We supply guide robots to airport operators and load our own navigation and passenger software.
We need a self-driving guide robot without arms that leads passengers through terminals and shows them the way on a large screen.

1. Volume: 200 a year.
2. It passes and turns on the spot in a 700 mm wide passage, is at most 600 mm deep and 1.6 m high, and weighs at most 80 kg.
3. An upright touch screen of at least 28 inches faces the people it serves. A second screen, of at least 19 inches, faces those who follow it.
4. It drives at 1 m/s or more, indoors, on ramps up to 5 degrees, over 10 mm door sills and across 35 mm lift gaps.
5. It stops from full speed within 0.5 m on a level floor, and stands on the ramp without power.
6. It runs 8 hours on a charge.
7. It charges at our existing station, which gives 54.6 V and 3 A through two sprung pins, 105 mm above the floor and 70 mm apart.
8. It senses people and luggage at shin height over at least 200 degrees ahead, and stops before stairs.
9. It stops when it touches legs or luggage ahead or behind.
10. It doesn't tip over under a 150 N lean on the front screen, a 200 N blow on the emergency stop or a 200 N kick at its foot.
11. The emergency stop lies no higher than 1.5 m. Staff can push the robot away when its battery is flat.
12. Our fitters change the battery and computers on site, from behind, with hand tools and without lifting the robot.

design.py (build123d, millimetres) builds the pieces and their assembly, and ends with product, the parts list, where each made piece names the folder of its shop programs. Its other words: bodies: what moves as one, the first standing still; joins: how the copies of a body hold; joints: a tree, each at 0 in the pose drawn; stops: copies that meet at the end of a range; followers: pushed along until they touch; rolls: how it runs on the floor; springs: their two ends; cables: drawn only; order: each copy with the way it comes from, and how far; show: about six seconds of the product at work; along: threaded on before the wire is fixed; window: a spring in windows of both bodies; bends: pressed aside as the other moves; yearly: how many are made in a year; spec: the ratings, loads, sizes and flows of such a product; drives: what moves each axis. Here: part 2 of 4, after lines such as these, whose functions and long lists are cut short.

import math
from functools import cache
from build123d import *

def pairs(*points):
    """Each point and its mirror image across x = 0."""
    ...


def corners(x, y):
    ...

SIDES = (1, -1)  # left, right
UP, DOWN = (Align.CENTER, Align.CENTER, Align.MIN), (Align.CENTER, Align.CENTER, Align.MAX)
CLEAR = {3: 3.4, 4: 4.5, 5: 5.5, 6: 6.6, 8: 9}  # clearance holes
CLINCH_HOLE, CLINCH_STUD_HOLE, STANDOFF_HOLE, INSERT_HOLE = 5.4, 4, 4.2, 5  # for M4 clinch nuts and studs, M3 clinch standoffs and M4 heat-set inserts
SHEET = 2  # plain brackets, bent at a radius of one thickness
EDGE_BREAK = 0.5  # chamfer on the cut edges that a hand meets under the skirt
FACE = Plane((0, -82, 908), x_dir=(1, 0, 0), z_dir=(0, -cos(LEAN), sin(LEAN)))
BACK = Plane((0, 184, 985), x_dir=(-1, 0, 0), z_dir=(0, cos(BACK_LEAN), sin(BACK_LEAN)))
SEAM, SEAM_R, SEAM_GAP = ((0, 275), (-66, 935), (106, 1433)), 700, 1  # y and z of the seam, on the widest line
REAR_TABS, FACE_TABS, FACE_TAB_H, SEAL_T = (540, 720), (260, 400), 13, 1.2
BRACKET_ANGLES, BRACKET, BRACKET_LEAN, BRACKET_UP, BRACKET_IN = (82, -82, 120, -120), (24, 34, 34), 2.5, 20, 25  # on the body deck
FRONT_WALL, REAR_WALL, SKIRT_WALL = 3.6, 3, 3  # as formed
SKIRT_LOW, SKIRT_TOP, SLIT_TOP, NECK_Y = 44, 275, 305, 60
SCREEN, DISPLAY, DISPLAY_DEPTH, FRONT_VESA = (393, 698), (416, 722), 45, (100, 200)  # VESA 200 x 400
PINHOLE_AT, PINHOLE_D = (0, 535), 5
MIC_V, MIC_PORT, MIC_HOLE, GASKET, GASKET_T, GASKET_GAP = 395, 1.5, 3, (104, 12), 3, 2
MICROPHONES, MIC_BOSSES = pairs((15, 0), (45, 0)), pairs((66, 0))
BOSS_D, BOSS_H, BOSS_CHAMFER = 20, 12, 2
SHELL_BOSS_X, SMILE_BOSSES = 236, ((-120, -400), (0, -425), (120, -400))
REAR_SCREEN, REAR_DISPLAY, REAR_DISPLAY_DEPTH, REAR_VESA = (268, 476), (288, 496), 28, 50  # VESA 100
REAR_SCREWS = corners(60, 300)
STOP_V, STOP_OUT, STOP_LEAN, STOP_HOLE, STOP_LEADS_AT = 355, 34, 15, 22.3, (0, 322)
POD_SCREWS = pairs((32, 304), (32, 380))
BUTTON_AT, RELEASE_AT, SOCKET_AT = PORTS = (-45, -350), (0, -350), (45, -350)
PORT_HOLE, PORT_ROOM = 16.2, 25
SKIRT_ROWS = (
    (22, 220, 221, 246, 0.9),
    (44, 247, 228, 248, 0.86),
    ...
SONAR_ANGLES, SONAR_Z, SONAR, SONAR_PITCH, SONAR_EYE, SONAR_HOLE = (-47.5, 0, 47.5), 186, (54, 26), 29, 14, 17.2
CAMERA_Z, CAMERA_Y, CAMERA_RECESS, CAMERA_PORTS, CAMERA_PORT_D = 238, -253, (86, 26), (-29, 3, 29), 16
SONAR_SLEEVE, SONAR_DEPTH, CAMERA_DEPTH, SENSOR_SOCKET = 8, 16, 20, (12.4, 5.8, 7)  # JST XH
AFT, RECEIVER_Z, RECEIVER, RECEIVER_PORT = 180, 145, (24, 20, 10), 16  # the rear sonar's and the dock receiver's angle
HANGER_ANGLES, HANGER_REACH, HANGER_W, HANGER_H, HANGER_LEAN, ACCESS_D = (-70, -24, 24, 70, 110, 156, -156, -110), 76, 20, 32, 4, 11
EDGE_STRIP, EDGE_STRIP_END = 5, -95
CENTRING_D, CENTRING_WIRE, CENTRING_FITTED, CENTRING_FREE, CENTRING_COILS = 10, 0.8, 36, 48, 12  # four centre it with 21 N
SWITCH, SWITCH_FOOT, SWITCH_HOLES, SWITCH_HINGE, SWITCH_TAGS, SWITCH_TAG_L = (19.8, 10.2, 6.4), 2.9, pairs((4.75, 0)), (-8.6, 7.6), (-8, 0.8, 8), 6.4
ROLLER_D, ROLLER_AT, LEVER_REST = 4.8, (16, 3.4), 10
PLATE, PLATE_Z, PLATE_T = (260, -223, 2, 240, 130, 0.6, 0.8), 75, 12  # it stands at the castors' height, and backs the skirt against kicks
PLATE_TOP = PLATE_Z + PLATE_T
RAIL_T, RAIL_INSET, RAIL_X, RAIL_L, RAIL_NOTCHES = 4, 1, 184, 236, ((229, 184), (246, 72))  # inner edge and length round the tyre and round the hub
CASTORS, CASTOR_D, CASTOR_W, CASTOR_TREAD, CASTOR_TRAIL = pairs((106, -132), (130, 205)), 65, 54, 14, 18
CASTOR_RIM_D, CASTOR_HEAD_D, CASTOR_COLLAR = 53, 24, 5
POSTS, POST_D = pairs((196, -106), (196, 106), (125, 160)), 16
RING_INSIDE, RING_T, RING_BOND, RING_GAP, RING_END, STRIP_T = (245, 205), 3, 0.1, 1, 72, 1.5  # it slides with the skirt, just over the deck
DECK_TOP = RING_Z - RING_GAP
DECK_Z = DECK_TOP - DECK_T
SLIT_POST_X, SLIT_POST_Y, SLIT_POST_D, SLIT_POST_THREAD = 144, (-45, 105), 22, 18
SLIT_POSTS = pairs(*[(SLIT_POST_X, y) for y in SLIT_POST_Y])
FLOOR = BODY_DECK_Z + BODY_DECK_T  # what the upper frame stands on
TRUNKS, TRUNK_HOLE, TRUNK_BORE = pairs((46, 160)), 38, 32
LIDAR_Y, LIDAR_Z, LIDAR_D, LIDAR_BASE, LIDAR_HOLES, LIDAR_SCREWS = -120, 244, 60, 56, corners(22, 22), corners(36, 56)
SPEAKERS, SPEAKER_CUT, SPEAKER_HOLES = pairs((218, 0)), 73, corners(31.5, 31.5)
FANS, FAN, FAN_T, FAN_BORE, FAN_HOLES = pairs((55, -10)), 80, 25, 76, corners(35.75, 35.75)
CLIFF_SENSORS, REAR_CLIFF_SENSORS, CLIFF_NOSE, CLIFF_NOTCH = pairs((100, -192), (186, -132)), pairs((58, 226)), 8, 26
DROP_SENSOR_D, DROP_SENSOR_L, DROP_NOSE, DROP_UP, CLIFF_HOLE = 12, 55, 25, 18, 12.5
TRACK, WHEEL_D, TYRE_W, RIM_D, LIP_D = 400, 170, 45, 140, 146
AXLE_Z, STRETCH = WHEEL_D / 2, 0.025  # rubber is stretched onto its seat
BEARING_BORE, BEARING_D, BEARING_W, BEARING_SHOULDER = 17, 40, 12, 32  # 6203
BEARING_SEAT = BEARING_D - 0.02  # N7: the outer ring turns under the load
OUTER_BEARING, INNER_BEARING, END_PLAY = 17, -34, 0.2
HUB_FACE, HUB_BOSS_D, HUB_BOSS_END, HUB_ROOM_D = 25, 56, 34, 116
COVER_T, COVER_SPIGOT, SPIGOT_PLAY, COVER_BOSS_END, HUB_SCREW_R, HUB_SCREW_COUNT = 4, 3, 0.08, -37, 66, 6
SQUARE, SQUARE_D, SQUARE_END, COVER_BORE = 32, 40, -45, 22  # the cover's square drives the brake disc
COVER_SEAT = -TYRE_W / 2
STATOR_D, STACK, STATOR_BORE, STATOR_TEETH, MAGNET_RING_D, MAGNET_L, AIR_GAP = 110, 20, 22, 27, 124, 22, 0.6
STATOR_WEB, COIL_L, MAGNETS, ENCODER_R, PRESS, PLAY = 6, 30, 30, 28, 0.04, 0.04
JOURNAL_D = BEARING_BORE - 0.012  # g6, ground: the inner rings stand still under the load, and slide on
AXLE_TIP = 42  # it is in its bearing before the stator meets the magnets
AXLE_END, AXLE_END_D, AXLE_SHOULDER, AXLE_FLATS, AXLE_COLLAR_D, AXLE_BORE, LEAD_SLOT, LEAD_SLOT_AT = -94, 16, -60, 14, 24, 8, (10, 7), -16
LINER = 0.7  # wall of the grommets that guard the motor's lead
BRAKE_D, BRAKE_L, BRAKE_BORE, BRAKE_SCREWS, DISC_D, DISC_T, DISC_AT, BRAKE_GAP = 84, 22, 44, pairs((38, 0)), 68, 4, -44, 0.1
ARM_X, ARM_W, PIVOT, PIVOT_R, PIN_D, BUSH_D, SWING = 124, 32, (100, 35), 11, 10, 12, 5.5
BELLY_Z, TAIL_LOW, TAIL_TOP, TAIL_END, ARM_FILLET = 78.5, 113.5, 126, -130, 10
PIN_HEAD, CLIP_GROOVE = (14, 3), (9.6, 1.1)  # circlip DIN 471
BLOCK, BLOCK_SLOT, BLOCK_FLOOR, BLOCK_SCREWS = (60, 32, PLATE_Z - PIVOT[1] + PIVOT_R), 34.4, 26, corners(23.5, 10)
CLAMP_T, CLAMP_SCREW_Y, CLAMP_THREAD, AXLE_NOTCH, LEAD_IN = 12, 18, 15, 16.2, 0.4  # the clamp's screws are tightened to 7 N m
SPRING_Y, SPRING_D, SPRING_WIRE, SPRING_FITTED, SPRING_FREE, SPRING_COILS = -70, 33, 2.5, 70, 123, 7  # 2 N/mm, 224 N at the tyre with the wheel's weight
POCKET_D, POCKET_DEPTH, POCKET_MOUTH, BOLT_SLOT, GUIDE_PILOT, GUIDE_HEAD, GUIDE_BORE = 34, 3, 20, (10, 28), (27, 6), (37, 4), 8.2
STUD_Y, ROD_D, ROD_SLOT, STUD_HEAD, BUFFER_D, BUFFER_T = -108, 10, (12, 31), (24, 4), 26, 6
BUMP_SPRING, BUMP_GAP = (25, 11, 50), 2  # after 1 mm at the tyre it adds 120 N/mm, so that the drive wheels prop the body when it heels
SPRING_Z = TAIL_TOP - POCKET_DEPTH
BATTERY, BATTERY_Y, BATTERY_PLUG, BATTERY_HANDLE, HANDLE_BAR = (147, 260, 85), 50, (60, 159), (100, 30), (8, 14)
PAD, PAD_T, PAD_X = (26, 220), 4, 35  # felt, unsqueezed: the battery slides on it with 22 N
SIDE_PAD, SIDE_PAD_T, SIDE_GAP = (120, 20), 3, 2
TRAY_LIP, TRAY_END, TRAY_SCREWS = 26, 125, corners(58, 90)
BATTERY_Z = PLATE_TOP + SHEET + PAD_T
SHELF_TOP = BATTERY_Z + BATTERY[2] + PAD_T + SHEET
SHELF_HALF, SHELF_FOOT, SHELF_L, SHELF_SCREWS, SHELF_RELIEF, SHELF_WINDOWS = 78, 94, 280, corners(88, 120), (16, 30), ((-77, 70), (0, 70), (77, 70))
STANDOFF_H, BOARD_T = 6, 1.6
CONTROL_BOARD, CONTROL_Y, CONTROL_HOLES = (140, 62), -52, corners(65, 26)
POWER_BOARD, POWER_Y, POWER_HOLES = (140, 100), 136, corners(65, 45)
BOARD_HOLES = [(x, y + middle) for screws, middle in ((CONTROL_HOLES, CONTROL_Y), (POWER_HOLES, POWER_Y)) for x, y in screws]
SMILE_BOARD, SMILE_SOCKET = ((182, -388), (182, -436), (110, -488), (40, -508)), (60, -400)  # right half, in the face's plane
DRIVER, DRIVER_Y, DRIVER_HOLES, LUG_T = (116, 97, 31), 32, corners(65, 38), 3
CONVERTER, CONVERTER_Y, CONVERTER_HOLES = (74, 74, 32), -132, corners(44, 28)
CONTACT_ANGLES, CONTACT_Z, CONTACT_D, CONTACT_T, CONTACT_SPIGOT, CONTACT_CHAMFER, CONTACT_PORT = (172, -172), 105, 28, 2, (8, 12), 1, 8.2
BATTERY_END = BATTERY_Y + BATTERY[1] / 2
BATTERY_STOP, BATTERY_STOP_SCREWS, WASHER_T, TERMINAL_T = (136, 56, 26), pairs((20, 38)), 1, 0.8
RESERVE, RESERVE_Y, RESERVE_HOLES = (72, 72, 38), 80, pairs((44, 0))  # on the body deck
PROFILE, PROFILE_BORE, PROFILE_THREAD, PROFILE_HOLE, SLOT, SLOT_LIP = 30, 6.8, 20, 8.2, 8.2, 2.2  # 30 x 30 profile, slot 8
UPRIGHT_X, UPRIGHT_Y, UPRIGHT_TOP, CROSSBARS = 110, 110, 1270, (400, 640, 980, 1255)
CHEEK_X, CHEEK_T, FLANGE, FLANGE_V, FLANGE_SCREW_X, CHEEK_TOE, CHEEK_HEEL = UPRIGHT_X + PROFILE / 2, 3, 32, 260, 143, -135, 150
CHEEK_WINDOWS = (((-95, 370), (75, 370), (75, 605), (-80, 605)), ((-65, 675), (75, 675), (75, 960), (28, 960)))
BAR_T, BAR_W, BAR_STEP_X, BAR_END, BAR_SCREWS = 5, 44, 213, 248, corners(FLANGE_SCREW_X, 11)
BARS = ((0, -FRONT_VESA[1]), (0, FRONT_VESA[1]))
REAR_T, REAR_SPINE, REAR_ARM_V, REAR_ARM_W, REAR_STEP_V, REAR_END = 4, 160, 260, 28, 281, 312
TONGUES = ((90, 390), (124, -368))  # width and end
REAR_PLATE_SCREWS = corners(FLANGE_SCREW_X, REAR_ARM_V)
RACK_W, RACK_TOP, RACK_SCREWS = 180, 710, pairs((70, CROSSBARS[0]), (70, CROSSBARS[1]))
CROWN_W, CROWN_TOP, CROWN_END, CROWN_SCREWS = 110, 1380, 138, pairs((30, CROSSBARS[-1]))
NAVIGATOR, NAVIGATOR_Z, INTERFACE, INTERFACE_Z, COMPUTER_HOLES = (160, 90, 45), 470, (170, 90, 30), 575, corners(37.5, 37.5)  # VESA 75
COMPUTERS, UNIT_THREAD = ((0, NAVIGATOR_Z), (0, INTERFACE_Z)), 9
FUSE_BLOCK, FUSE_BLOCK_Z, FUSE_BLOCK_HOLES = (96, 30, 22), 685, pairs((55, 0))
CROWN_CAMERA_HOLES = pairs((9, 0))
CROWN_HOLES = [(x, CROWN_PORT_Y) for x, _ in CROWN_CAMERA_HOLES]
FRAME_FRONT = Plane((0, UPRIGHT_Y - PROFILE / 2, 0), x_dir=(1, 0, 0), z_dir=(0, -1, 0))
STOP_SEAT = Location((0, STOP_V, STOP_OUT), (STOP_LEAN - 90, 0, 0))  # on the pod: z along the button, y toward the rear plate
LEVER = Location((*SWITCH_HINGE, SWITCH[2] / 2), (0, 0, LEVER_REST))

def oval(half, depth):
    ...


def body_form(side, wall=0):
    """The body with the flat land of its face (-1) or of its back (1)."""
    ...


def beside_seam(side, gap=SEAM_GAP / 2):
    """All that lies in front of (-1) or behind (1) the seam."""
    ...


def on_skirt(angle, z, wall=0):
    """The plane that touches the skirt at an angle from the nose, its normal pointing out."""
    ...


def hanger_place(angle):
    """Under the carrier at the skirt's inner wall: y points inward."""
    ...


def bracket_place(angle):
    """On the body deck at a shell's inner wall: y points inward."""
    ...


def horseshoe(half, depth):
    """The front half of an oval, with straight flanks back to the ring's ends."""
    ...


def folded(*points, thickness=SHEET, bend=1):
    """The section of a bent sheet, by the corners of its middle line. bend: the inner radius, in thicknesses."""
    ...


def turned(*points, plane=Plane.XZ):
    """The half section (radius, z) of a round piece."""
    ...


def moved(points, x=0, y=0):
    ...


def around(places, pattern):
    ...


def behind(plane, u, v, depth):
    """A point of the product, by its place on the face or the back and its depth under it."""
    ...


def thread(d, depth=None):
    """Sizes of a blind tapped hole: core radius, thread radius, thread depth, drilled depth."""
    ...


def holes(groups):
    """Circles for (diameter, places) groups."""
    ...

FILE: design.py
def make_lidar_bracket():
    top, low, half = -SHEET / 2, LIDAR_Z - DECK_Z - SHEET / 2, 40
    section = folded((-66, top), (-half, top), (-half, low), (half, low), (half, top), (66, top))
    pattern = holes([(CLEAR[3], LIDAR_HOLES), (CLINCH_HOLE, LIDAR_SCREWS)])
    with BuildPart() as bracket:
        extrude(Plane.YZ * section, amount=46, both=True)
        extrude(pattern, amount=30, both=True, mode=Mode.SUBTRACT)
    return bracket.part


def make_battery_tray():
    """It is open behind: the battery slides out once the rear skirt and the battery stop are off."""
    half = BATTERY[1] / 2 + SIDE_GAP + SHEET / 2
    section = folded((-half, TRAY_LIP), (-half, SHEET / 2), (TRAY_END, SHEET / 2))
    pattern = holes([(CLEAR[4], TRAY_SCREWS)])
    with BuildPart() as tray:
        extrude(Plane.YZ * section, amount=BATTERY[0] / 2 - 5, both=True)
        extrude(pattern, amount=SHEET, both=True, mode=Mode.SUBTRACT)
    return tray.part


def soft_strip(size, thickness):
    with BuildPart() as pad:
        with BuildSketch():
            RectangleRounded(*size, 3)
        extrude(amount=thickness)
    return pad.part


def make_battery_pad():
    return soft_strip(PAD, PAD_T)


def make_side_pad():
    return soft_strip(SIDE_PAD, SIDE_PAD_T)


def make_microphone_gasket():
    """It seals each capsule to its own port."""
    strip = soft_strip(GASKET, GASKET_T)
    with BuildPart() as gasket:
        add(strip)
        with Locations(*MICROPHONES):
            Hole(MIC_HOLE / 2 + 0.5)
    return gasket.part


def make_board_shelf():
    """It shuts the battery in, and carries the driver and both boards on studs and standoffs that lie flush toward it."""
    low, top = SHEET / 2, SHELF_TOP - PLATE_TOP - SHEET / 2
    section = folded((-SHELF_FOOT, low), (-SHELF_HALF, low), (-SHELF_HALF, top), (SHELF_HALF, top), (SHELF_HALF, low), (SHELF_FOOT, low))
    pattern = holes([(CLEAR[4], SHELF_SCREWS), (STANDOFF_HOLE, moved(BOARD_HOLES, y=-BATTERY_Y)), (CLINCH_STUD_HOLE, moved(DRIVER_HOLES, y=DRIVER_Y - BATTERY_Y))])
    with BuildPart() as shelf:
        extrude(Plane.XZ * section, amount=SHELF_L / 2, both=True)
        extrude(pattern, amount=2 * top, both=True, mode=Mode.SUBTRACT)
        with BuildSketch():  # room for the motors' leads
            with Locations(*pairs((SHELF_FOOT, -BATTERY_Y))):
                RectangleRounded(*SHELF_RELIEF, 4)
        extrude(amount=SHEET, mode=Mode.SUBTRACT)
        with BuildSketch(Plane.YZ):  # windows for air
            with Locations(*SHELF_WINDOWS):
                RectangleRounded(44, 26, 6)
        extrude(amount=SHELF_FOOT, both=True, mode=Mode.SUBTRACT)
    return shelf.part


def make_battery_stop():
    """It shuts the battery in behind, and comes off with the two rear cliff sensors."""
    width, depth, height = BATTERY_STOP
    section = folded((SHEET / 2, height), (SHEET / 2, SHEET / 2), (depth, SHEET / 2))
    pattern = holes([(CLEAR[4], BATTERY_STOP_SCREWS), (CLIFF_HOLE, moved(REAR_CLIFF_SENSORS, y=-BATTERY_END))])
    with BuildPart() as stop:
        extrude(Plane.YZ * section, amount=width / 2, both=True)
        extrude(pattern, amount=SHEET, both=True, mode=Mode.SUBTRACT)
    return stop.part


def make_charging_contact():
    """A flat pad for the dock's sprung pin. It is bonded on the rear skirt, so whatever meets it works the bumper."""
    with BuildPart() as contact:
        Cylinder(CONTACT_D / 2, CONTACT_T, align=UP)
        Cylinder(CONTACT_SPIGOT[0] / 2, CONTACT_SPIGOT[1], align=DOWN)
        chamfer(contact.edges().sort_by(Axis.Z)[-1], CONTACT_CHAMFER)
        chamfer(contact.edges().sort_by(Axis.Z)[0], 0.5)
        with Locations(Location((0, 0, -CONTACT_SPIGOT[1]), (180, 0, 0))):
            CounterBoreHole(*thread(4))
    return contact.part


def bare_board(size, screws):
    with BuildPart() as board:
        with BuildSketch():
            RectangleRounded(*size, 3)
            with Locations(*screws):
                Circle(3.2 / 2, mode=Mode.SUBTRACT)
        extrude(amount=BOARD_T)
    return board.part


def make_power_board():
    return bare_board(POWER_BOARD, POWER_HOLES)


def make_controller_board():
    return bare_board(CONTROL_BOARD, CONTROL_HOLES)


def make_smile_board():
    with BuildPart() as board:
        with BuildSketch():
            Polygon(*SMILE_BOARD[::-1], *[(-u, v) for u, v in SMILE_BOARD], align=None)
            with Locations(*SMILE_BOSSES):
                Circle(CLEAR[4] / 2, mode=Mode.SUBTRACT)
        extrude(amount=BOARD_T, dir=(0, 0, 1))
    return board.part


# ---------------------------------------------------------------- hub motor


def hub_shell_section():
    seat, floor, bore, lip = BEARING_SEAT / 2, OUTER_BEARING + BEARING_W + END_PLAY, BEARING_SHOULDER / 2, LIP_D / 2
    return [
        (bore, HUB_BOSS_END - EDGE_BREAK), (bore + EDGE_BREAK, HUB_BOSS_END),
        (HUB_BOSS_D / 2 - 1, HUB_BOSS_END), (HUB_BOSS_D / 2, HUB_BOSS_END - 1), (HUB_BOSS_D / 2, HUB_FACE), (lip - EDGE_BREAK, HUB_FACE), (lip, HUB_FACE - EDGE_BREAK),
        (lip, TYRE_W / 2 + EDGE_BREAK), (lip - EDGE_BREAK, TYRE_W / 2), (RIM_D / 2, TYRE_W / 2), (RIM_D / 2, COVER_SEAT + 0.8), (RIM_D / 2 - 0.8, COVER_SEAT),
        (MAGNET_RING_D / 2 + 0.5, COVER_SEAT), (MAGNET_RING_D / 2, COVER_SEAT + 0.5), (MAGNET_RING_D / 2, MAGNET_L / 2), (HUB_ROOM_D / 2, MAGNET_L / 2), (HUB_ROOM_D / 2, OUTER_BEARING),
        (seat + 0.5, OUTER_BEARING), (seat, OUTER_BEARING + 0.5), (seat, floor), (bore, floor),
    ]


def make_hub_shell():
    """Its sealed bearing is pressed to the shoulder, and can be pushed out through the boss."""
    section = turned(*hub_shell_section())
    with BuildPart() as shell:
        revolve(section, Axis.Z)
        with Locations(Location((0, 0, COVER_SEAT), (180, 0, 0))), PolarLocations(HUB_SCREW_R, HUB_SCREW_COUNT):
            CounterBoreHole(*thread(4))
    return shell.part


def hub_cover_section():
    seat, spigot, inside, back = BEARING_SEAT / 2, (MAGNET_RING_D - SPIGOT_PLAY) / 2, COVER_SEAT + COVER_SPIGOT, COVER_SEAT - COVER_T
    bore, lip = COVER_BORE / 2, LIP_D / 2
    return [
        (bore, SQUARE_END + EDGE_BREAK), (bore + EDGE_BREAK, SQUARE_END), (SQUARE_D / 2 - 1, SQUARE_END), (SQUARE_D / 2, SQUARE_END + 1), (SQUARE_D / 2, COVER_BOSS_END),
        (HUB_BOSS_D / 2 - 1, COVER_BOSS_END), (HUB_BOSS_D / 2, COVER_BOSS_END + 1), (HUB_BOSS_D / 2, back), (lip - EDGE_BREAK, back), (lip, back + EDGE_BREAK),
        (lip, COVER_SEAT - EDGE_BREAK), (lip - EDGE_BREAK, COVER_SEAT), (spigot, COVER_SEAT), (spigot, inside - 0.5), (spigot - 0.5, inside),
        (seat + 0.5, inside), (seat, inside - 0.5), (seat, INNER_BEARING), (BEARING_SHOULDER / 2, INNER_BEARING), (BEARING_SHOULDER / 2, INNER_BEARING - 0.5), (bore, INNER_BEARING - 0.5),
    ]


def make_hub_cover():
    section = turned(*hub_cover_section())
    with BuildPart() as cover:
        revolve(section, Axis.Z)
        with Locations((0, 0, COVER_SEAT)), PolarLocations(HUB_SCREW_R, HUB_SCREW_COUNT):
            Hole(CLEAR[4] / 2)
        with Locations((0, 0, COVER_BOSS_END)), PolarLocations(SQUARE / 2, 4):
            Box(SQUARE_D, SQUARE_D, COVER_BOSS_END - SQUARE_END, align=(Align.MIN, Align.CENTER, Align.MAX), mode=Mode.SUBTRACT)
    return cover.part


def hub_axle_section():
    end, seat, collar, stator, tip = AXLE_END_D / 2, JOURNAL_D / 2, AXLE_COLLAR_D / 2, (STATOR_BORE + PRESS) / 2, AXLE_TIP
    return [
        (0, AXLE_END), (end - 0.5, AXLE_END), (end, AXLE_END + 0.5), (end, AXLE_SHOULDER), (seat, AXLE_SHOULDER + 1), (seat, INNER_BEARING + BEARING_W),
        (collar, INNER_BEARING + BEARING_W), (collar, -STACK / 2), (stator, -STACK / 2), (stator, OUTER_BEARING - 1), (stator - 0.3, OUTER_BEARING),
        (seat, OUTER_BEARING), (seat, tip - 0.5), (seat - 0.5, tip), (0, tip),
    ]


def make_hub_axle():
    """Hollow for the motor's lead. The flats take the torque."""
    section = turned(*hub_axle_section())
    with BuildPart() as axle:
        revolve(section, Axis.Z)
        with Locations(Location((0, 0, AXLE_END), (180, 0, 0))):
            Hole(AXLE_BORE / 2, LEAD_SLOT_AT + LEAD_SLOT[0] / 2 - AXLE_END)
        with Locations(*[(0, side * (AXLE_FLATS / 2 + 2), AXLE_SHOULDER) for side in SIDES]):
            Box(AXLE_END_D, 4, AXLE_SHOULDER - AXLE_END, align=DOWN, mode=Mode.SUBTRACT)
        with BuildSketch(Plane.ZX):
            with Locations((LEAD_SLOT_AT, 0)):
                SlotOverall(*LEAD_SLOT)
        extrude(amount=AXLE_COLLAR_D, mode=Mode.SUBTRACT)
    return axle.part


# ---------------------------------------------------------------- suspension


def arm_outline():
    """Seen from the side, in y and z."""
    y, z = PIVOT
    with BuildSketch() as outline:
        with BuildLine():
            FilletPolyline((y, z + PIVOT_R), (74, z + PIVOT_R), (40, TAIL_TOP), (TAIL_END, TAIL_TOP), radius=ARM_FILLET)
            Line((TAIL_END, TAIL_TOP), (TAIL_END, TAIL_LOW))
            FilletPolyline((TAIL_END, TAIL_LOW), (-52, TAIL_LOW), (-45, BELLY_Z), (32, BELLY_Z), (58, z - PIVOT_R), (y, z - PIVOT_R), radius=ARM_FILLET)
            ThreePointArc((y, z - PIVOT_R), (y + PIVOT_R, z), (y, z + PIVOT_R))
        make_face()
    return outline.sketch


def make_swing_arm():
    outline = arm_outline()
    with BuildPart() as arm:
        extrude(Plane.YZ * outline, amount=ARM_W / 2, both=True)
        chamfer(arm.faces().filter_by(Plane.YZ).edges(), EDGE_BREAK)
        with Locations(*[Location((side * ARM_W / 2, *PIVOT), (0, side * 90, 0)) for side in SIDES]):
            CounterSinkHole(BUSH_D / 2, BUSH_D / 2 + LEAD_IN, counter_sink_angle=90)
        with Locations((0, 0, AXLE_Z + AXLE_FLATS / 2)):  # the axle's flat bears on the floor of this notch
            Box(2 * ARM_W, AXLE_NOTCH, AXLE_END_D, align=DOWN, mode=Mode.SUBTRACT)
        with Locations(*[Location((0, side * CLAMP_SCREW_Y, BELLY_Z), (180, 0, 0)) for side in SIDES]):
            CounterBoreHole(*thread(6, CLAMP_THREAD))
        with Locations((0, SPRING_Y, SPRING_Z)):  # the spring's seat, open at both sides
            Cylinder(POCKET_D / 2, POCKET_DEPTH, align=UP, mode=Mode.SUBTRACT)
            Box(POCKET_D, POCKET_MOUTH, POCKET_DEPTH, align=UP, mode=Mode.SUBTRACT)
        with BuildSketch(Plane.XY.offset(TAIL_TOP)):
            for y, (width, length) in ((SPRING_Y, BOLT_SLOT), (STUD_Y, ROD_SLOT)):
                with Locations((0, y)):
                    SlotOverall(length, width, rotation=90)
        extrude(amount=BELLY_Z - TAIL_TOP, mode=Mode.SUBTRACT)
        with Locations(*[Location((0, y, AXLE_Z), (0, 90, 0)) for y, _ in BRAKE_SCREWS]):
            Hole(CLEAR[4] / 2)
    return arm.part


def make_axle_clamp():
    with BuildPart() as clamp:
        with BuildSketch():
            RectangleRounded(ARM_W - 2, 2 * CLAMP_SCREW_Y + 20, 4)
            with GridLocations(0, 2 * CLAMP_SCREW_Y, 1, 2):
                Circle(CLEAR[6] / 2, mode=Mode.SUBTRACT)
        extrude(amount=CLAMP_T)
    return clamp.part


def make_pivot_block():
    with BuildPart() as block:
        Box(*BLOCK, align=UP)
        with Locations((0, 0, BLOCK_FLOOR)):
            Box(BLOCK_SLOT, *BLOCK[1:], align=UP, mode=Mode.SUBTRACT)
        with Locations(Location((BLOCK[0] / 2, 0, PLATE_Z - PIVOT[1]), (0, 90, 0))):
            CounterSinkHole(PIN_D / 2, PIN_D / 2 + LEAD_IN, counter_sink_angle=90)
        with Locations(*[Location(point, (180, 0, 0)) for point in BLOCK_SCREWS]):
            CounterBoreHole(*thread(6))
    return block.part


def pivot_pin_section():
    shank, head, groove, clip = (PIN_D - PLAY) / 2, PIN_HEAD[0] / 2, CLIP_GROOVE[0] / 2, BLOCK[0] + 0.3
    return [
        (0, -PIN_HEAD[1]), (head - 0.5, -PIN_HEAD[1]), (head, 0.5 - PIN_HEAD[1]), (head, 0), (shank, 0), (shank, clip),
        (groove, clip), (groove, clip + CLIP_GROOVE[1]), (shank, clip + CLIP_GROOVE[1]), (shank, BLOCK[0] + 3.5), (shank - 0.5, BLOCK[0] + 4), (0, BLOCK[0] + 4),
    ]


def make_pivot_pin():
    section = turned(*pivot_pin_section())
    with BuildPart() as pin:
        revolve(section, Axis.Z)
    return pin.part


def stop_stud_section():
    seat, rod, head = TAIL_TOP + BUMP_GAP + BUMP_SPRING[2] - PLATE_TOP, ROD_D / 2, STUD_HEAD[0] / 2
    top = seat + STUD_HEAD[1]
    return [(0, 0), (rod - 0.3, 0), (rod, 0.3), (rod, seat), (head, seat), (head, top - 0.5), (head - 0.5, top), (0, top)]


def make_stop_stud():
    """It stands on the base plate through the arm's tail, with the buffer under the tail and the bump spring over it."""
    section = turned(*stop_stud_section())
    with BuildPart() as stud:
        revolve(section, Axis.Z)
        with Locations(Rot(180, 0, 0)):
            CounterBoreHole(*thread(6))
    return stud.part


def spring_guide_section():
    bore, pilot, head = GUIDE_BORE / 2, GUIDE_PILOT[0] / 2, GUIDE_HEAD[0] / 2
    return [(bore, -GUIDE_PILOT[1]), (pilot - 1, -GUIDE_PILOT[1]), (pilot, -GUIDE_PILOT[1] / 2), (pilot, 0), (head, 0), (head, GUIDE_HEAD[1]), (bore, GUIDE_HEAD[1])]


def make_spring_guide():
    """The spring's upper seat. The bolt through it sets the preload, and a nut on the base plate locks the bolt."""
    return revolved(*spring_guide_section())


def ring(outside, inside, height, align=UP):
    with BuildPart() as piece:
        Cylinder(outside / 2, height, align=align)
        Hole(inside / 2)
    return piece.part


def make_spring():
    return ring(SPRING_D, SPRING_D - 2 * SPRING_WIRE, SPRING_FITTED)


def make_centring_spring():
    return ring(CENTRING_D, CENTRING_D - 2 * CENTRING_WIRE, CENTRING_FITTED)


def make_bump_spring():
    """A hollow rubber spring, 60 Shore A. It hangs from the stud's head."""
    return ring(*BUMP_SPRING)


def make_buffer():
    return ring(BUFFER_D, ROD_D * (1 - STRETCH), BUFFER_T)


# ---------------------------------------------------------------- upper frame


def profile_section():
    face, lip, core, room = PROFILE / 2, PROFILE / 2 - SLOT_LIP, 6, 8.25
    slot = [(core, -SLOT / 2), (core + room - SLOT / 2, -room), (lip, -room), (lip, -SLOT / 2), (face, -SLOT / 2)]
    with BuildSketch() as section:
        RectangleRounded(PROFILE, PROFILE, 2)
        with PolarLocations(0, 4):
            Polygon(*slot, *[(x, -y) for x, y in slot[::-1]], align=None, mode=Mode.SUBTRACT)
        Circle(PROFILE_BORE / 2, mode=Mode.SUBTRACT)
    return section.sketch


def make_upright():
    section = profile_section()
    with BuildPart() as upright:
        extrude(section, amount=UPRIGHT_TOP - FLOOR)
        Cylinder(8 / 2, PROFILE_THREAD, align=UP, mode=Mode.SUBTRACT)
        with Locations(*[Location((0, 0, z - FLOOR), (0, 90, 0)) for z in CROSSBARS]):
            Hole(PROFILE_HOLE / 2)
    return upright.part


def make_crossbar():
    section, half = profile_section(), UPRIGHT_X - PROFILE / 2
    with BuildPart() as bar:
        extrude(section, amount=half, both=True)
        with Locations(Pos(0, 0, half), Location((0, 0, -half), (180, 0, 0))):
            Cylinder(8 / 2, PROFILE_THREAD, align=DOWN, mode=Mode.SUBTRACT)
    return bar.part


def cheek(side):
    """The side wall of the frame. Its flanges turn outward: a foot, a seat for the front display, two tabs for the rear one."""
    bend, front, rear, tab_end = 2 * CHEEK_T, DISPLAY_DEPTH + BAR_T, REAR_DISPLAY_DEPTH + REAR_T, REAR_ARM_V + REAR_ARM_W / 2
    outline = [
        (CHEEK_TOE, FLOOR + bend), (CHEEK_HEEL, FLOOR + bend), *[behind(BACK, 0, v, rear + bend)[1:] for v in (-tab_end, tab_end)],
        (UPRIGHT_Y + PROFILE / 2, UPRIGHT_TOP), (UPRIGHT_Y - PROFILE / 2, UPRIGHT_TOP), *[behind(FACE, 0, v, front + bend)[1:] for v in (FLANGE_V, -FLANGE_V)],
    ]
    foot = Plane((0, (CHEEK_TOE + CHEEK_HEEL) / 2, FLOOR), z_dir=(0, 0, -1))
    flanges = [(foot, CHEEK_HEEL - CHEEK_TOE), (FACE.offset(-front), 2 * FLANGE_V)]
    flanges += [(Plane(behind(BACK, 0, v, rear), z_dir=BACK.z_dir), REAR_ARM_W) for v in (-REAR_ARM_V, REAR_ARM_V)]
    with BuildPart() as wall:
        with BuildSketch(Plane.YZ.offset(CHEEK_X)) as web:
            Polygon(*outline, align=None)
            for window in CHEEK_WINDOWS:
                Polygon(*window, align=None, mode=Mode.SUBTRACT)
            fillet([corner for wire in web.face().inner_wires() for corner in wire.vertices()], 15)
            with Locations(*[(UPRIGHT_Y, z) for z in CROSSBARS]):
                Circle(CLEAR[8] / 2, mode=Mode.SUBTRACT)
        extrude(amount=CHEEK_T, dir=(1, 0, 0))
        for seat, length in flanges:
            with BuildSketch(Plane(seat.origin, x_dir=(1, 0, 0), z_dir=Vector(1, 0, 0).cross(seat.z_dir))):
                with BuildLine():
                    CenterArc((CHEEK_X + bend, -bend), 1.5 * CHEEK_T, 180, -90)
                    Line((CHEEK_X + bend, -CHEEK_T / 2), (CHEEK_X + FLANGE, -CHEEK_T / 2))
                trace(line_width=CHEEK_T)
            extrude(amount=length / 2, both=True)
        with Locations(*[(SLIT_POST_X, y, FLOOR) for y in SLIT_POST_Y]):
            Cylinder(CLEAR[8] / 2, 3 * CHEEK_T, mode=Mode.SUBTRACT)
        with Locations(*[FACE.location * Pos(u, v, -front) for u, v in around(BARS, BAR_SCREWS) if u > 0]):
            Cylinder((CLEAR[4] + 0.5) / 2, 3 * CHEEK_T, mode=Mode.SUBTRACT)
        with Locations(*[BACK.location * Pos(u, v, -rear) for u, v in REAR_PLATE_SCREWS if u < 0]):
            Cylinder(CLINCH_HOLE / 2, 3 * CHEEK_T, mode=Mode.SUBTRACT)
        if side < 0:
            mirror(about=Plane.YZ, mode=Mode.REPLACE)
    return wall.part


def make_left_cheek():
    return cheek(1)


def make_right_cheek():
    return cheek(-1)


def make_display_bar():
    """It carries the front display, and its ends reach forward to the shell's bosses."""
    low, high = -BAR_T / 2, DISPLAY_DEPTH - FRONT_WALL - BOSS_H - BAR_T / 2
    section = folded((-BAR_END, high), (-BAR_STEP_X, high), (-BAR_STEP_X, low), (BAR_STEP_X, low), (BAR_STEP_X, high), (BAR_END, high), thickness=BAR_T, bend=1.5)
    pattern = holes([(CLEAR[6] + 0.4, pairs((FRONT_VESA[0], 0))), (4, BAR_SCREWS), (CLEAR[4] + 1, pairs((SHELL_BOSS_X, 0)))])
    with BuildPart() as bar:
        extrude(Plane.XZ * section, amount=BAR_W / 2, both=True)
        extrude(pattern, amount=DISPLAY_DEPTH, both=True, mode=Mode.SUBTRACT)
    return bar.part

def make_rear_plate():
    """It carries the rear display, and its ends reach back to the rear shell. Their tongues carry the pod, the buttons and the socket."""
    low, high = -REAR_T / 2, REAR_DISPLAY_DEPTH - REAR_WALL - REAR_T / 2
    section = folded((-REAR_END, high), (-REAR_STEP_V, high), (-REAR_STEP_V, low), (REAR_STEP_V, low), (REAR_STEP_V, high), (REAR_END, high), thickness=REAR_T)
    pattern = holes([(CLEAR[4], corners(REAR_VESA, REAR_VESA)), (CLEAR[4] + 1, REAR_PLATE_SCREWS), (CLINCH_HOLE, REAR_SCREWS + POD_SCREWS), (PORT_ROOM, [STOP_LEADS_AT]), (PORT_HOLE, PORTS)])
    with BuildPart() as plate:
        extrude(Plane.YZ * section, amount=REAR_SPINE / 2, both=True)
        with GridLocations(0, 2 * REAR_ARM_V, 1, 2):
            Box(2 * (CHEEK_X + FLANGE), REAR_ARM_W, REAR_T, align=DOWN)
        with BuildSketch(Plane.XY.offset(high)):
            for width, end in TONGUES:
                with Locations((0, (end + math.copysign(REAR_END, end)) / 2)):
                    Rectangle(width, abs(end) - REAR_END)
        extrude(amount=REAR_T / 2, both=True)
        with BuildSketch():
            with GridLocations(0, 310, 1, 2):
                RectangleRounded(100, 150, 15)
        extrude(amount=-REAR_T, mode=Mode.SUBTRACT)
        extrude(pattern, amount=REAR_DISPLAY_DEPTH, both=True, mode=Mode.SUBTRACT)
    return plate.part


def make_computer_tray():
    low = CROSSBARS[0] - PROFILE / 2
    pattern = holes([(CLEAR[6], RACK_SCREWS), (CLEAR[4], around(COMPUTERS, COMPUTER_HOLES)), (50, COMPUTERS), (CLINCH_HOLE, moved(FUSE_BLOCK_HOLES, y=FUSE_BLOCK_Z))])
    with BuildPart() as tray:
        with BuildSketch():
            with Locations((0, low)):
                RectangleRounded(RACK_W, RACK_TOP - low, 5, align=(Align.CENTER, Align.MIN))
            add(pattern, mode=Mode.SUBTRACT)
        extrude(amount=SHEET)
    return tray.part


def make_crown_bracket():
    front, top = UPRIGHT_Y - PROFILE / 2 - SHEET / 2, CROWN_TOP - SHEET / 2
    section = folded((front, CROSSBARS[-1] - PROFILE / 2), (front, top), (CROWN_END, top))
    slots, pattern = holes([(CLEAR[6], CROWN_SCREWS)]), holes([(CLEAR[3], CROWN_HOLES)])
    with BuildPart() as bracket:
        extrude(Plane.YZ * section, amount=CROWN_W / 2, both=True)
        extrude(FRAME_FRONT * slots, amount=SHEET, both=True, mode=Mode.SUBTRACT)
        extrude(Plane.XY.offset(top) * pattern, amount=SHEET, both=True, mode=Mode.SUBTRACT)
    return bracket.part


# ---------------------------------------------------------------- bought parts


@cache
def make_screw(d, length):
    """ISO 7380 button head."""
    head, height, key = {3: (5.7, 1.65, 2), 4: (7.6, 2.2, 2.5), 6: (10.5, 3.3, 4), 8: (14, 4.4, 5)}[d]
    with BuildPart() as screw:
        with BuildSketch(Plane.XZ):
            with BuildLine():
                Polyline((0.65 * key, height), (0, height), (0, -length), (0.4 * d, -length), (d / 2, 0.1 * d - length), (d / 2, 0), (head / 2, 0), (head / 2, 0.15 * height))
                RadiusArc((head / 2, 0.15 * height), (0.65 * key, height), -0.6 * head)
            make_face()
        revolve(axis=Axis.Z)
        with BuildSketch(Plane.XY.offset(height)):
            RegularPolygon(key / 2, 6, major_radius=False)
        extrude(amount=-0.6 * height, mode=Mode.SUBTRACT)
    return screw.part


def make_cap_screw():
    """ISO 4762 M2 x 10."""
    with BuildPart() as screw:
        Cylinder(1.9, 2, align=UP)
        Cylinder(1, 10, align=DOWN)
        with BuildSketch(Plane.XY.offset(2)):
            RegularPolygon(0.75, 6, major_radius=False)
        extrude(amount=-1.1, mode=Mode.SUBTRACT)
    return screw.part


def make_spring_bolt():
    """ISO 4017 M8 x 140."""
    with BuildPart() as bolt:
        Cylinder(4, 140, align=DOWN)
        chamfer(bolt.edges().sort_by(Axis.Z)[0], 0.6)
        with BuildSketch():
            RegularPolygon(6.5, 6, major_radius=False)
        extrude(amount=5.3)
    return bolt.part


def make_nut(d, across, height):
    with BuildPart() as nut:
        with BuildSketch():
            RegularPolygon(across / 2, 6, major_radius=False)
            Circle(d / 2, mode=Mode.SUBTRACT)
        extrude(amount=height)
    return nut.part


def revolved(*points):
    section = turned(*points)
    with BuildPart() as piece:
        revolve(section, Axis.Z)
    return piece.part


def make_clinch_nut():
    return revolved((2, -0.9), (CLINCH_HOLE / 2, -0.9), (CLINCH_HOLE / 2, 0), (3.95, 0), (3.95, 2), (2, 2))


def make_clinch_stud():
    return revolved((0, 0), (2, 0), (2, 9.5), (1.5, 10), (0, 10))


def make_insert():
    return ring(INSERT_HOLE, 4, 6, DOWN)


def make_standoff():
    return ring(STANDOFF_HOLE, 3, SHEET + STANDOFF_H)


def make_slot_nut():
    with BuildPart() as nut:
        with Locations((0, 0, -SLOT_LIP)):
            Box(16, 13, 4, align=DOWN)
            Box(16, SLOT - 0.4, 1.2, align=UP)
        Hole(6 / 2)
    return nut.part


def make_bush():
    return revolved((PIN_D / 2, -9), (BUSH_D / 2 - 0.5, -9), (BUSH_D / 2, -8.2), (BUSH_D / 2, 0), (9, 0), (9, 1), (PIN_D / 2, 1))


def make_circlip():
    with BuildPart() as clip:
        with BuildSketch():
            with Locations((0, 0.4)):
                Circle(6.2)
            with Locations((0, -5.5)):
                RectangleRounded(8.4, 4.6, 1)
            Circle(CLIP_GROOVE[0] / 2, mode=Mode.SUBTRACT)
            Rectangle(2.4, 10, align=(Align.CENTER, Align.MAX), mode=Mode.SUBTRACT)
            with Locations(*pairs((2.7, -6))):
                Circle(0.75, mode=Mode.SUBTRACT)
        extrude(amount=1)
    return clip.part


def make_grommet(panel):
    bore, groove, rim, lip = TRUNK_BORE / 2, TRUNK_HOLE / 2, TRUNK_HOLE / 2 + 4, 2
    return revolved((bore, -lip), (rim, -lip), (rim, 0), (groove, 0), (groove, panel), (rim, panel), (rim, panel + lip), (bore, panel + lip))


def make_lead_grommet():
    with BuildPart() as grommet:
        with BuildSketch():
            SlotOverall(*LEAD_SLOT)
            offset(amount=-LINER, mode=Mode.SUBTRACT)
        extrude(amount=-7.5)
    return grommet.part


def make_ring_terminal():
    with BuildPart() as terminal:
        Cylinder(4, TERMINAL_T, align=UP)
        with Locations((0, 6, 0)):
            Box(4, 8, TERMINAL_T, align=UP)
        with Locations((0, 12, 2)):
            Cylinder(2, 8, rotation=(90, 0, 0))
        Hole(4.3 / 2)
    return terminal.part


def make_cable_clip():
    with BuildPart() as clip:
        with BuildSketch(Plane.XZ):
            RectangleRounded(26, 14, 2, align=(Align.CENTER, Align.MIN))
            with Locations((0, 2)):
                RectangleRounded(23, 10.5, 1, align=(Align.CENTER, Align.MIN), mode=Mode.SUBTRACT)
            with Locations((12, 3.5)):  # its arm lifts, and the leads are laid in from the side
                Rectangle(4, 1, mode=Mode.SUBTRACT)
        extrude(amount=8, both=True)
    return clip.part


def make_castor_stem():
    with BuildPart() as stem:
        Cylinder(5, 15, align=UP)
        chamfer(stem.edges().sort_by(Axis.Z)[-1], 1)
        with BuildSketch():
            RegularPolygon(8, 6, major_radius=False)
        extrude(amount=-CASTOR_COLLAR)
        Cylinder(4, 25.5, align=DOWN)
    return stem.part


def make_castor_fork():
    """The body between the two wheels. The balls of its swivel and of its axle are left out"""
    drop = PLATE_Z - CASTOR_D / 2
    with BuildPart() as fork:
        with BuildSketch(Plane.XZ):
            SlotCenterPoint((CASTOR_TRAIL / 2, CASTOR_TRAIL / 2 - drop), (CASTOR_TRAIL, -drop), CASTOR_HEAD_D - 2)
        extrude(amount=CASTOR_HEAD_D / 2 - 2, both=True)
        with Locations((0, 0, -CASTOR_COLLAR - 0.05)):
            Cylinder(CASTOR_HEAD_D / 2, 34, align=DOWN)
        with Locations(Location((CASTOR_TRAIL, 0, -drop), (90, 0, 0))):
            Cylinder(8, CASTOR_W - 2 * CASTOR_TREAD - 0.4)
            Cylinder(4.05, CASTOR_W, mode=Mode.SUBTRACT)
        Cylinder(4.05, 25.7, align=DOWN, mode=Mode.SUBTRACT)
    return fork.part


def make_castor_wheels():
    with BuildPart() as wheels:
        with Locations((0, 0, CASTOR_W / 2)):
            Cylinder(CASTOR_RIM_D / 2, CASTOR_TREAD, align=DOWN)
            Cylinder(CASTOR_RIM_D / 2 - 3, 1.5, align=DOWN, mode=Mode.SUBTRACT)
            Cylinder(CASTOR_HEAD_D / 2, 1.5, align=DOWN)
        Cylinder(4, CASTOR_W / 2, align=UP)
        mirror(about=Plane.XY)
    return wheels.part


def make_castor_tread():
    with BuildPart() as tread:
        Cylinder(CASTOR_D / 2, CASTOR_TREAD)
        fillet(tread.edges().filter_by(GeomType.CIRCLE), 4)
        Hole(CASTOR_RIM_D / 2)
    return tread.part


def make_tyre():
    with BuildPart() as tyre:
        Cylinder(WHEEL_D / 2, TYRE_W)
        fillet(tyre.edges().filter_by(GeomType.CIRCLE), 9)
        Hole(RIM_D / 2 * (1 - STRETCH))
    return tyre.part


def make_bearing_inner():
    return ring(24.4, BEARING_BORE, BEARING_W)


def make_bearing_outer():
    return ring(BEARING_D, 24.5, BEARING_W)


def make_stator():
    with BuildPart() as stator:
        with BuildSketch():
            Circle(39)
            with PolarLocations(STATOR_D / 2, STATOR_TEETH):
                Rectangle(18, 5, align=(Align.MAX, Align.CENTER))  # tooth
                Rectangle(3, 10, align=(Align.MAX, Align.CENTER))  # shoe
            Circle(STATOR_D / 2, mode=Mode.INTERSECT)
            Circle(34, mode=Mode.SUBTRACT)
        extrude(amount=STACK / 2, both=True)
        Cylinder(35, STATOR_WEB)
        Cylinder(16, STACK)
        Hole(STATOR_BORE / 2)
    return stator.part


def make_winding():
    with BuildPart() as winding:
        with PolarLocations(45.5, STATOR_TEETH):
            Box(11, 8.6, COIL_L)
            Box(11, 5, STACK, mode=Mode.SUBTRACT)
        with BuildSketch(Plane.XY.offset(-COIL_L / 2)):  # the links from coil to coil
            Circle(42)
            Circle(38, mode=Mode.SUBTRACT)
        extrude(amount=3)
    return winding.part


def make_magnet_ring():
    with BuildPart() as rotor:
        with BuildSketch():
            Circle(MAGNET_RING_D / 2 - 0.05)
            Circle(STATOR_D / 2 + AIR_GAP, mode=Mode.SUBTRACT)
            with PolarLocations(STATOR_D / 2 + 1, MAGNETS):
                Rectangle(5, 1, mode=Mode.SUBTRACT)
        extrude(amount=MAGNET_L / 2, both=True)
    return rotor.part


def make_encoder_ring():
    return ring(2 * ENCODER_R + 6, 2 * ENCODER_R - 6, 1.5)


def make_encoder_reader():
    with BuildPart() as reader:
        Box(16, 9, -COVER_SEAT - COVER_SPIGOT - STATOR_WEB / 2 - 2.3, align=DOWN)
    return reader.part


def make_brake_body():
    """Magnet, armature and end plate. Springs clamp the disc between the last two until the coil is fed."""
    bore, rim, room, low, high, end = BRAKE_BORE / 2, BRAKE_D / 2, DISC_D / 2 + 1, DISC_AT - BRAKE_GAP, DISC_AT + DISC_T + BRAKE_GAP, AXLE_SHOULDER + BRAKE_L
    section = turned((bore, AXLE_SHOULDER), (rim, AXLE_SHOULDER), (rim, end), (bore, end), (bore, high), (room, high), (room, low), (bore, low))
    with BuildPart() as brake:
        revolve(section, Axis.Z)
        with Locations(*[(x, y, AXLE_SHOULDER) for x, y in BRAKE_SCREWS]):
            Cylinder(2, UNIT_THREAD, align=UP, mode=Mode.SUBTRACT)
    return brake.part


def make_brake_disc():
    with BuildPart() as disc:
        with BuildSketch(Plane.XY.offset(DISC_AT)):
            Circle(DISC_D / 2)
            RectangleRounded(SQUARE + BRAKE_GAP, SQUARE + BRAKE_GAP, 3, mode=Mode.SUBTRACT)
        extrude(amount=DISC_T)
    return disc.part


def make_switch_case():
    with BuildPart() as case:
        with Locations((0, -SWITCH_FOOT)):
            Box(*SWITCH, align=(Align.CENTER, Align.MIN, Align.MIN))
        chamfer(case.edges().filter_by(Axis.Z), 0.4)
        with Locations(*SWITCH_HOLES):
            Hole(2.35 / 2)
        with Locations(LEVER):
            Cylinder(0.65, 3.8, mode=Mode.SUBTRACT)
    return case.part


def make_switch_lever():
    with BuildPart() as lever:
        with Locations(LEVER):
            Cylinder(0.6, 3.6)
            Box(ROLLER_AT[0], 0.3, 3.6, align=(Align.MIN, Align.CENTER, Align.CENTER))
            with Locations(ROLLER_AT):
                Box(2, ROLLER_AT[1], 3.6, align=(Align.CENTER, Align.MAX, Align.CENTER))
                Cylinder(ROLLER_D / 2, 3)
    return lever.part


def make_switch_terminals():
    with BuildPart() as tags:
        with Locations(*[(x, -SWITCH_FOOT, SWITCH[2] / 2) for x in SWITCH_TAGS]):
            Box(0.5, SWITCH_TAG_L, 3.2, align=(Align.CENTER, Align.MAX, Align.CENTER))
    return tags.part


def make_battery():
    """Its handle, its XT60 socket and its data socket look aft."""
    (x, z), (width, reach), (bar, grip) = BATTERY_PLUG, BATTERY_HANDLE, HANDLE_BAR
    with BuildPart() as battery:
        Box(*BATTERY, align=UP)
        fillet(battery.edges(), 4)
        with Locations(*pairs((x, BATTERY[1] / 2, z - BATTERY_Z))):
            Box(12, 2, 20)
        with BuildSketch(Plane((0, BATTERY[1] / 2, BATTERY[2] / 2))):
            RectangleRounded(width, 2 * reach, bar + 4)
            offset(amount=-bar, mode=Mode.SUBTRACT)
        extrude(amount=grip / 2, both=True)
    return battery.part


def cased_unit(size, screws):
    """A case on a lug plate, with its fins on top."""
    width, depth, height = size
    with BuildPart() as unit:
        with BuildSketch():
            RectangleRounded(2 * (screws[0][0] + 6), depth, 3)
            with Locations(*screws):
                Circle(CLEAR[4] / 2, mode=Mode.SUBTRACT)
        extrude(amount=LUG_T)
        Box(*size, align=UP)
        with Locations((0, 0, height)), GridLocations(6, 0, round(width / 9), 1):
            Box(3, depth, 5, align=DOWN, mode=Mode.SUBTRACT)
    return unit.part


def make_motor_driver():
    return cased_unit(DRIVER, DRIVER_HOLES)


def make_converter():
    return cased_unit(CONVERTER, CONVERTER_HOLES)


def make_fuse_block():
    return cased_unit(FUSE_BLOCK, FUSE_BLOCK_HOLES)


def make_reserve_battery():
    with BuildPart() as pack:
        with BuildSketch():
            RectangleRounded(*RESERVE[:2], 8)
        extrude(amount=RESERVE[2])
        with BuildSketch():
            SlotCenterPoint((0, 0), RESERVE_HOLES[0], 14)
            with Locations(*RESERVE_HOLES):
                Circle(CLEAR[4] / 2, mode=Mode.SUBTRACT)
        extrude(amount=LUG_T)
    return pack.part


def make_computer(size):
    with BuildPart() as computer:
        Box(*size, align=UP)
        fillet(computer.edges().filter_by(Axis.Z), 4)
        with Locations((0, 0, size[2])), GridLocations(8, 0, 17, 1):
            Box(4, size[1], 5, align=DOWN, mode=Mode.SUBTRACT)
        with Locations(*COMPUTER_HOLES):
            Cylinder(2, UNIT_THREAD, align=UP, mode=Mode.SUBTRACT)
    return computer.part


def make_lidar():
    base, top = DECK_Z - LIDAR_Z - 1, SLIT_TOP - LIDAR_Z - 1
    with BuildPart() as lidar:
        with BuildSketch():
            RectangleRounded(LIDAR_BASE, LIDAR_BASE, 5)
        extrude(amount=base)
        with Locations((0, 0, base)):
            Cylinder(LIDAR_D / 2, 10, align=UP)
            Cone(LIDAR_D / 2 - 1, LIDAR_D / 2 - 4, top - base, align=UP)  # window
        with Locations(*LIDAR_HOLES):
            Cylinder(1.5, UNIT_THREAD, align=UP, mode=Mode.SUBTRACT)
    return lidar.part


def make_drop_sensor():
    with BuildPart() as sensor:
        Cylinder(DROP_SENSOR_D / 2, DROP_SENSOR_L, align=UP)
        chamfer(sensor.edges().filter_by(GeomType.CIRCLE), 0.8)
    return sensor.part


def make_sonar():
    with BuildPart() as sonar:
        with Locations((0, 0, -SONAR_SLEEVE)):
            Box(46, 20, SONAR_DEPTH - SONAR_SLEEVE, align=DOWN)
            with GridLocations(SONAR_PITCH, 0, 2, 1):
                Cylinder(SONAR_EYE / 2, SONAR_SLEEVE + 0.8, align=UP)
        with Locations((0, 0, -SONAR_DEPTH)):
            Box(*SENSOR_SOCKET, align=DOWN)
    return sonar.part


def make_dock_receiver():
    with BuildPart() as receiver:
        Box(*RECEIVER, align=DOWN)
        Cylinder(RECEIVER_PORT / 2 - 0.15, SKIRT_WALL + 1, align=UP)
        with Locations((0, 0, -RECEIVER[2])):
            Box(*SENSOR_SOCKET, align=DOWN)
    return receiver.part


def make_seam_seal():
    """A soft strip on the front shell's edge, which the rear shell squeezes by a sixth."""
    outside, room, shell, taped = body_form(-1), body_form(-1, FRONT_WALL), beside_seam(-1), beside_seam(-1, SEAM_GAP / 2 - SEAL_T)
    with BuildPart() as seal:
        add(taped)
        add(shell, mode=Mode.SUBTRACT)
        add(outside, mode=Mode.INTERSECT)
        split(bisect_by=Plane.XY.offset(SLIT_TOP))
        add(room, mode=Mode.SUBTRACT)
    return seal.part


def make_depth_camera():
    with BuildPart() as camera:
        with BuildSketch():
            SlotOverall(CAMERA_RECESS[0] - 2, CAMERA_RECESS[1] - 4)
        extrude(amount=-CAMERA_DEPTH)
        with Locations(*[(x, 0) for x in CAMERA_PORTS]):
            Cylinder(CAMERA_PORT_D / 2 - 0.3, SKIRT_WALL - 0.5, align=UP)
    return camera.part


def make_safety_edge():
    _, half, depth, *_ = SKIRT_ROWS[1]
    outside, inside = oval(half, depth), oval(half - EDGE_STRIP, depth - EDGE_STRIP)
    with BuildPart() as edge:
        with BuildSketch():
            add(outside)
            add(inside, mode=Mode.SUBTRACT)
            with Locations((0, EDGE_STRIP_END)):
                Rectangle(800, 400, align=(Align.CENTER, Align.MAX), mode=Mode.INTERSECT)
        extrude(amount=EDGE_STRIP, dir=(0, 0, -1))
    return edge.part


def make_light_strip():
    """It lights the ring through its inner edge."""
    outside, inside = horseshoe(*RING_INSIDE), horseshoe(*(size - STRIP_T for size in RING_INSIDE))
    with BuildPart() as strip:
        with BuildSketch():
            add(outside)
            add(inside, mode=Mode.SUBTRACT)
        extrude(amount=RING_T, dir=(0, 0, 1))
    return strip.part


def make_speaker():
    rim = SPEAKER_CUT / 2 - 0.6
    basket = turned((0, -34), (25, -34), (25, -20), (28, -20), (rim, 0), (rim, 2), (rim - 6, 2), (10, -15), (0, -12))
    with BuildPart() as speaker:
        with BuildSketch():
            RectangleRounded(74, 74, 5.5)
            Circle(39)
            Circle(rim - 1, mode=Mode.SUBTRACT)
            with Locations(*SPEAKER_HOLES):
                Circle(2, mode=Mode.SUBTRACT)
        extrude(amount=1)
        revolve(basket, Axis.Z)
        with Locations(*pairs((3, -28, -21))):  # solder tags
            Box(2.4, 10, 0.5)
    return speaker.part


def make_fan_frame():
    with BuildPart() as frame:
        with BuildSketch(Plane.XY, Plane.XY.offset(FAN_T - 4)):
            RectangleRounded(FAN, FAN, 4)
        extrude(amount=4)
        Cylinder(FAN / 2 - 0.2, FAN_T, align=UP)
        with Locations(*FAN_HOLES):
            Cylinder(4, FAN_T, align=UP)
            Hole(4.3 / 2)
        Hole(FAN_BORE / 2)
        with Locations((0, 0, FAN_T)):  # the motor's base and its struts
            Cylinder(17.5, 3, align=DOWN)
            with PolarLocations(FAN_BORE / 4, 4):
                Box(FAN_BORE / 2 + 1, 4, 3, align=DOWN)
    return frame.part


def make_fan_rotor():
    with BuildPart() as rotor:
        with Locations((0, 0, 11)):
            with PolarLocations(26, 7):
                Box(20, 22, 1.2, rotation=(45, 0, 0))
            Cylinder(17.5, 21.8)
    return rotor.part


def display_case(size, wall, depth, mount, thread_d):
    """It lies behind the shell's wall, and the box on its back has the VESA holes."""
    with BuildPart() as case:
        with BuildSketch(Plane.XY.offset(-wall - 0.5)):
            RectangleRounded(*size, 8)
        extrude(amount=wall + 5.5 - depth)
        with Locations((0, 0, -depth)):
            Box(2 * mount[0] + 30, 2 * mount[1] + 50, 5, align=UP)
            with Locations(*corners(*mount)):
                Cylinder(thread_d / 2, UNIT_THREAD, align=UP, mode=Mode.SUBTRACT)
    return case.part


def make_front_display():
    return display_case(DISPLAY, FRONT_WALL, DISPLAY_DEPTH, FRONT_VESA, 6)


def make_rear_display():
    return display_case(REAR_DISPLAY, REAR_WALL, REAR_DISPLAY_DEPTH, (REAR_VESA, REAR_VESA), 4)


def make_glass(size, wall):
    with BuildPart() as glass:
        Box(*size, wall + 0.5, align=DOWN)
    return glass.part


def make_crown_camera():
    with BuildPart() as camera:
        Box(26, 22, 18, align=UP)
        Cylinder(7, 32, align=UP)
        with Locations(*CROWN_CAMERA_HOLES):
            Cylinder(1.5, UNIT_THREAD, align=UP, mode=Mode.SUBTRACT)
    return camera.part


def make_microphone_array():
    with BuildPart() as array:
        with BuildSketch():
            RectangleRounded(2 * MIC_BOSSES[0][0] + 14, GASKET[1] + 4, 3)
            with Locations(*MIC_BOSSES):
                Circle(CLEAR[4] / 2, mode=Mode.SUBTRACT)
        extrude(amount=-SHEET)
        Box(*GASKET, BOSS_H - GASKET_GAP, align=UP)
        with Locations(*[(u, v, BOSS_H - GASKET_GAP) for u, v in MICROPHONES]):
            Hole(1, 2)
    return array.part


def make_face_camera():
    with BuildPart() as camera:
        with Locations((0, -7)):
            Box(9, 19, 2.5, align=DOWN)
        Cylinder(PINHOLE_D / 2 - 0.1, FRONT_WALL - 0.5, align=UP)
    return camera.part


def make_antenna():
    with BuildPart() as antenna:
        Box(60, 14, 1, align=DOWN)
    return antenna.part


def make_stop_body():
    return revolved((0, -13), (11, -13), (11, 0), (14.75, 0), (14.75, 10), (13.75, 11), (9.1, 11), (9.1, 5.2), (0, 5.2))


def make_stop_head():
    with BuildPart() as head:
        with Locations((0, 0, 20)):
            Cylinder(20, 19, align=UP)
            fillet(head.edges().sort_by(Axis.Z)[-1], 9)
            Cylinder(9, 9.8, align=DOWN)
    return head.part


def make_stop_contacts():
    with BuildPart() as contacts:
        with Locations((0, 0, -13)):
            Box(29.5, 29.5, 6, align=DOWN)
            with GridLocations(10, 0, 2, 1):
                Box(9.7, 38, 34, align=DOWN)
    return contacts.part


def make_power_button():
    return revolved((0, -26), (7, -26), (7, -15), (8, -15), (8, 0), (9, 0), (9, 1.2), (8.2, 2), (6, 2), (6, 2.3), (0, 2.3))


def make_charge_socket():
    shell = turned((0, -7.5), (8, -7.5), (8, -2.5), (9.5, -2.5), (9.5, 0), (8, 0), (8, 11.5), (6.6, 11.5), (6.6, 1), (0, 1))
    with BuildPart() as socket:
        revolve(shell, Axis.Z)
        with Locations((0, 0, -12)), PolarLocations(3.8, 3, 90):
            Cylinder(1, 21.5, align=UP)
    return socket.part


# ---------------------------------------------------------------- where the copies stand; of a pair, copy 1 is the left one

FLIP = (180, 0, 0)
HUBS = [Plane((side * TRACK / 2, 0, AXLE_Z), x_dir=(0, side, 0), z_dir=(side, 0, 0)).location for side in SIDES]
ARMS = [Pos(side * ARM_X, 0, 0) for side in SIDES]
PINS = [Plane((side * (ARM_X - BLOCK[0] / 2), *PIVOT), x_dir=(0, side, 0), z_dir=(side, 0, 0)).location for side in SIDES]
SWIVELS = [Location((x, y, PLATE_Z), (0, 0, 90)) for x, y in CASTORS]
CASTOR_AXLE = Location((CASTOR_TRAIL, 0, CASTOR_D / 2 - PLATE_Z), (90, 0, 0))
CONTACTS = [on_skirt(angle, CONTACT_Z).location for angle in CONTACT_ANGLES]
POD = BACK.offset(-REAR_WALL).location
STOP = POD * STOP_SEAT
HANGERS = [hanger_place(angle) for angle in HANGER_ANGLES]
BRACKETS = [bracket_place(angle) for angle in BRACKET_ANGLES]
SONARS = [on_skirt(angle, SONAR_Z).location for angle in (*SONAR_ANGLES, AFT)]
BOSS_FACE = FRONT_WALL + BOSS_H
LIDAR_MOUNT, DRIVER_MOUNT = moved(LIDAR_SCREWS, y=LIDAR_Y), moved(DRIVER_HOLES, y=DRIVER_Y)


def level(points, z, turn=(0, 0, 0)):
    return [Location((x, y, z), turn) for x, y in points]


def under(plane, points, depth, turn=(0, 0, 0)):
    return [plane.location * Location((u, v, -depth), turn) for u, v in points]


def each(frames, *places):
    return [frame * place for frame in frames for place in places]


MIDDLE = [(0, 0)]
AT = {
    # chassis
    "Base plate": level(MIDDLE, PLATE_Z),
    "Post": level(POSTS, PLATE_TOP),
    "Side rail": [Pos(0, 0, PLATE_Z - RAIL_T), Location((0, 0, PLATE_Z), (0, 180, 0))],
    "Post foot screw, thread lock": level(POSTS[:4], PLATE_Z - RAIL_T, FLIP) + level(POSTS[4:], PLATE_Z, FLIP),
    "Post top screw": level(POSTS, DECK_TOP),
    "Lidar deck": level(MIDDLE, DECK_Z),
    "Slit post": level(SLIT_POSTS, DECK_TOP),
    "Slit post screw": level(SLIT_POSTS, DECK_Z, FLIP),
    "Lower grommet": level(TRUNKS, DECK_Z),
    "Castor stem": SWIVELS,
    "Castor fork": SWIVELS,
    "Castor wheels": each(SWIVELS, CASTOR_AXLE),
    "Castor tread": each(SWIVELS, *[CASTOR_AXLE * Pos(0, 0, side * (CASTOR_W - CASTOR_TREAD) / 2) for side in SIDES]),
    "Cliff sensor": level(CLIFF_SENSORS + REAR_CLIFF_SENSORS, PLATE_Z - CLIFF_NOSE),
    "Cliff sensor nut": level(CLIFF_SENSORS, PLATE_TOP) + level(REAR_CLIFF_SENSORS, PLATE_TOP + SHEET) + level(CLIFF_SENSORS, PLATE_Z, FLIP) + level(REAR_CLIFF_SENSORS, PLATE_TOP, FLIP),
    # hub motors
    "Hub shell": HUBS,
    "Hub cover": HUBS,
    "Hub screw, thread lock": each(HUBS, *[Location((0, 0, COVER_SEAT - COVER_T), FLIP) * place for place in PolarLocations(HUB_SCREW_R, HUB_SCREW_COUNT)]),
    "Hub axle": HUBS,
    "Lead grommet": each(HUBS, Plane((0, AXLE_COLLAR_D / 2, LEAD_SLOT_AT), x_dir=(0, 0, 1), z_dir=(0, 1, 0)).location),
    "Lead sleeve": each(HUBS, Pos(0, 0, AXLE_END)),
    "Motor stator": HUBS,
    "Motor winding": HUBS,
    "Motor magnet ring": HUBS,
    "Bearing inner ring": each(HUBS, Pos(0, 0, OUTER_BEARING + END_PLAY), Pos(0, 0, INNER_BEARING)),
    "Bearing outer ring": each(HUBS, Pos(0, 0, OUTER_BEARING + END_PLAY), Pos(0, 0, INNER_BEARING)),
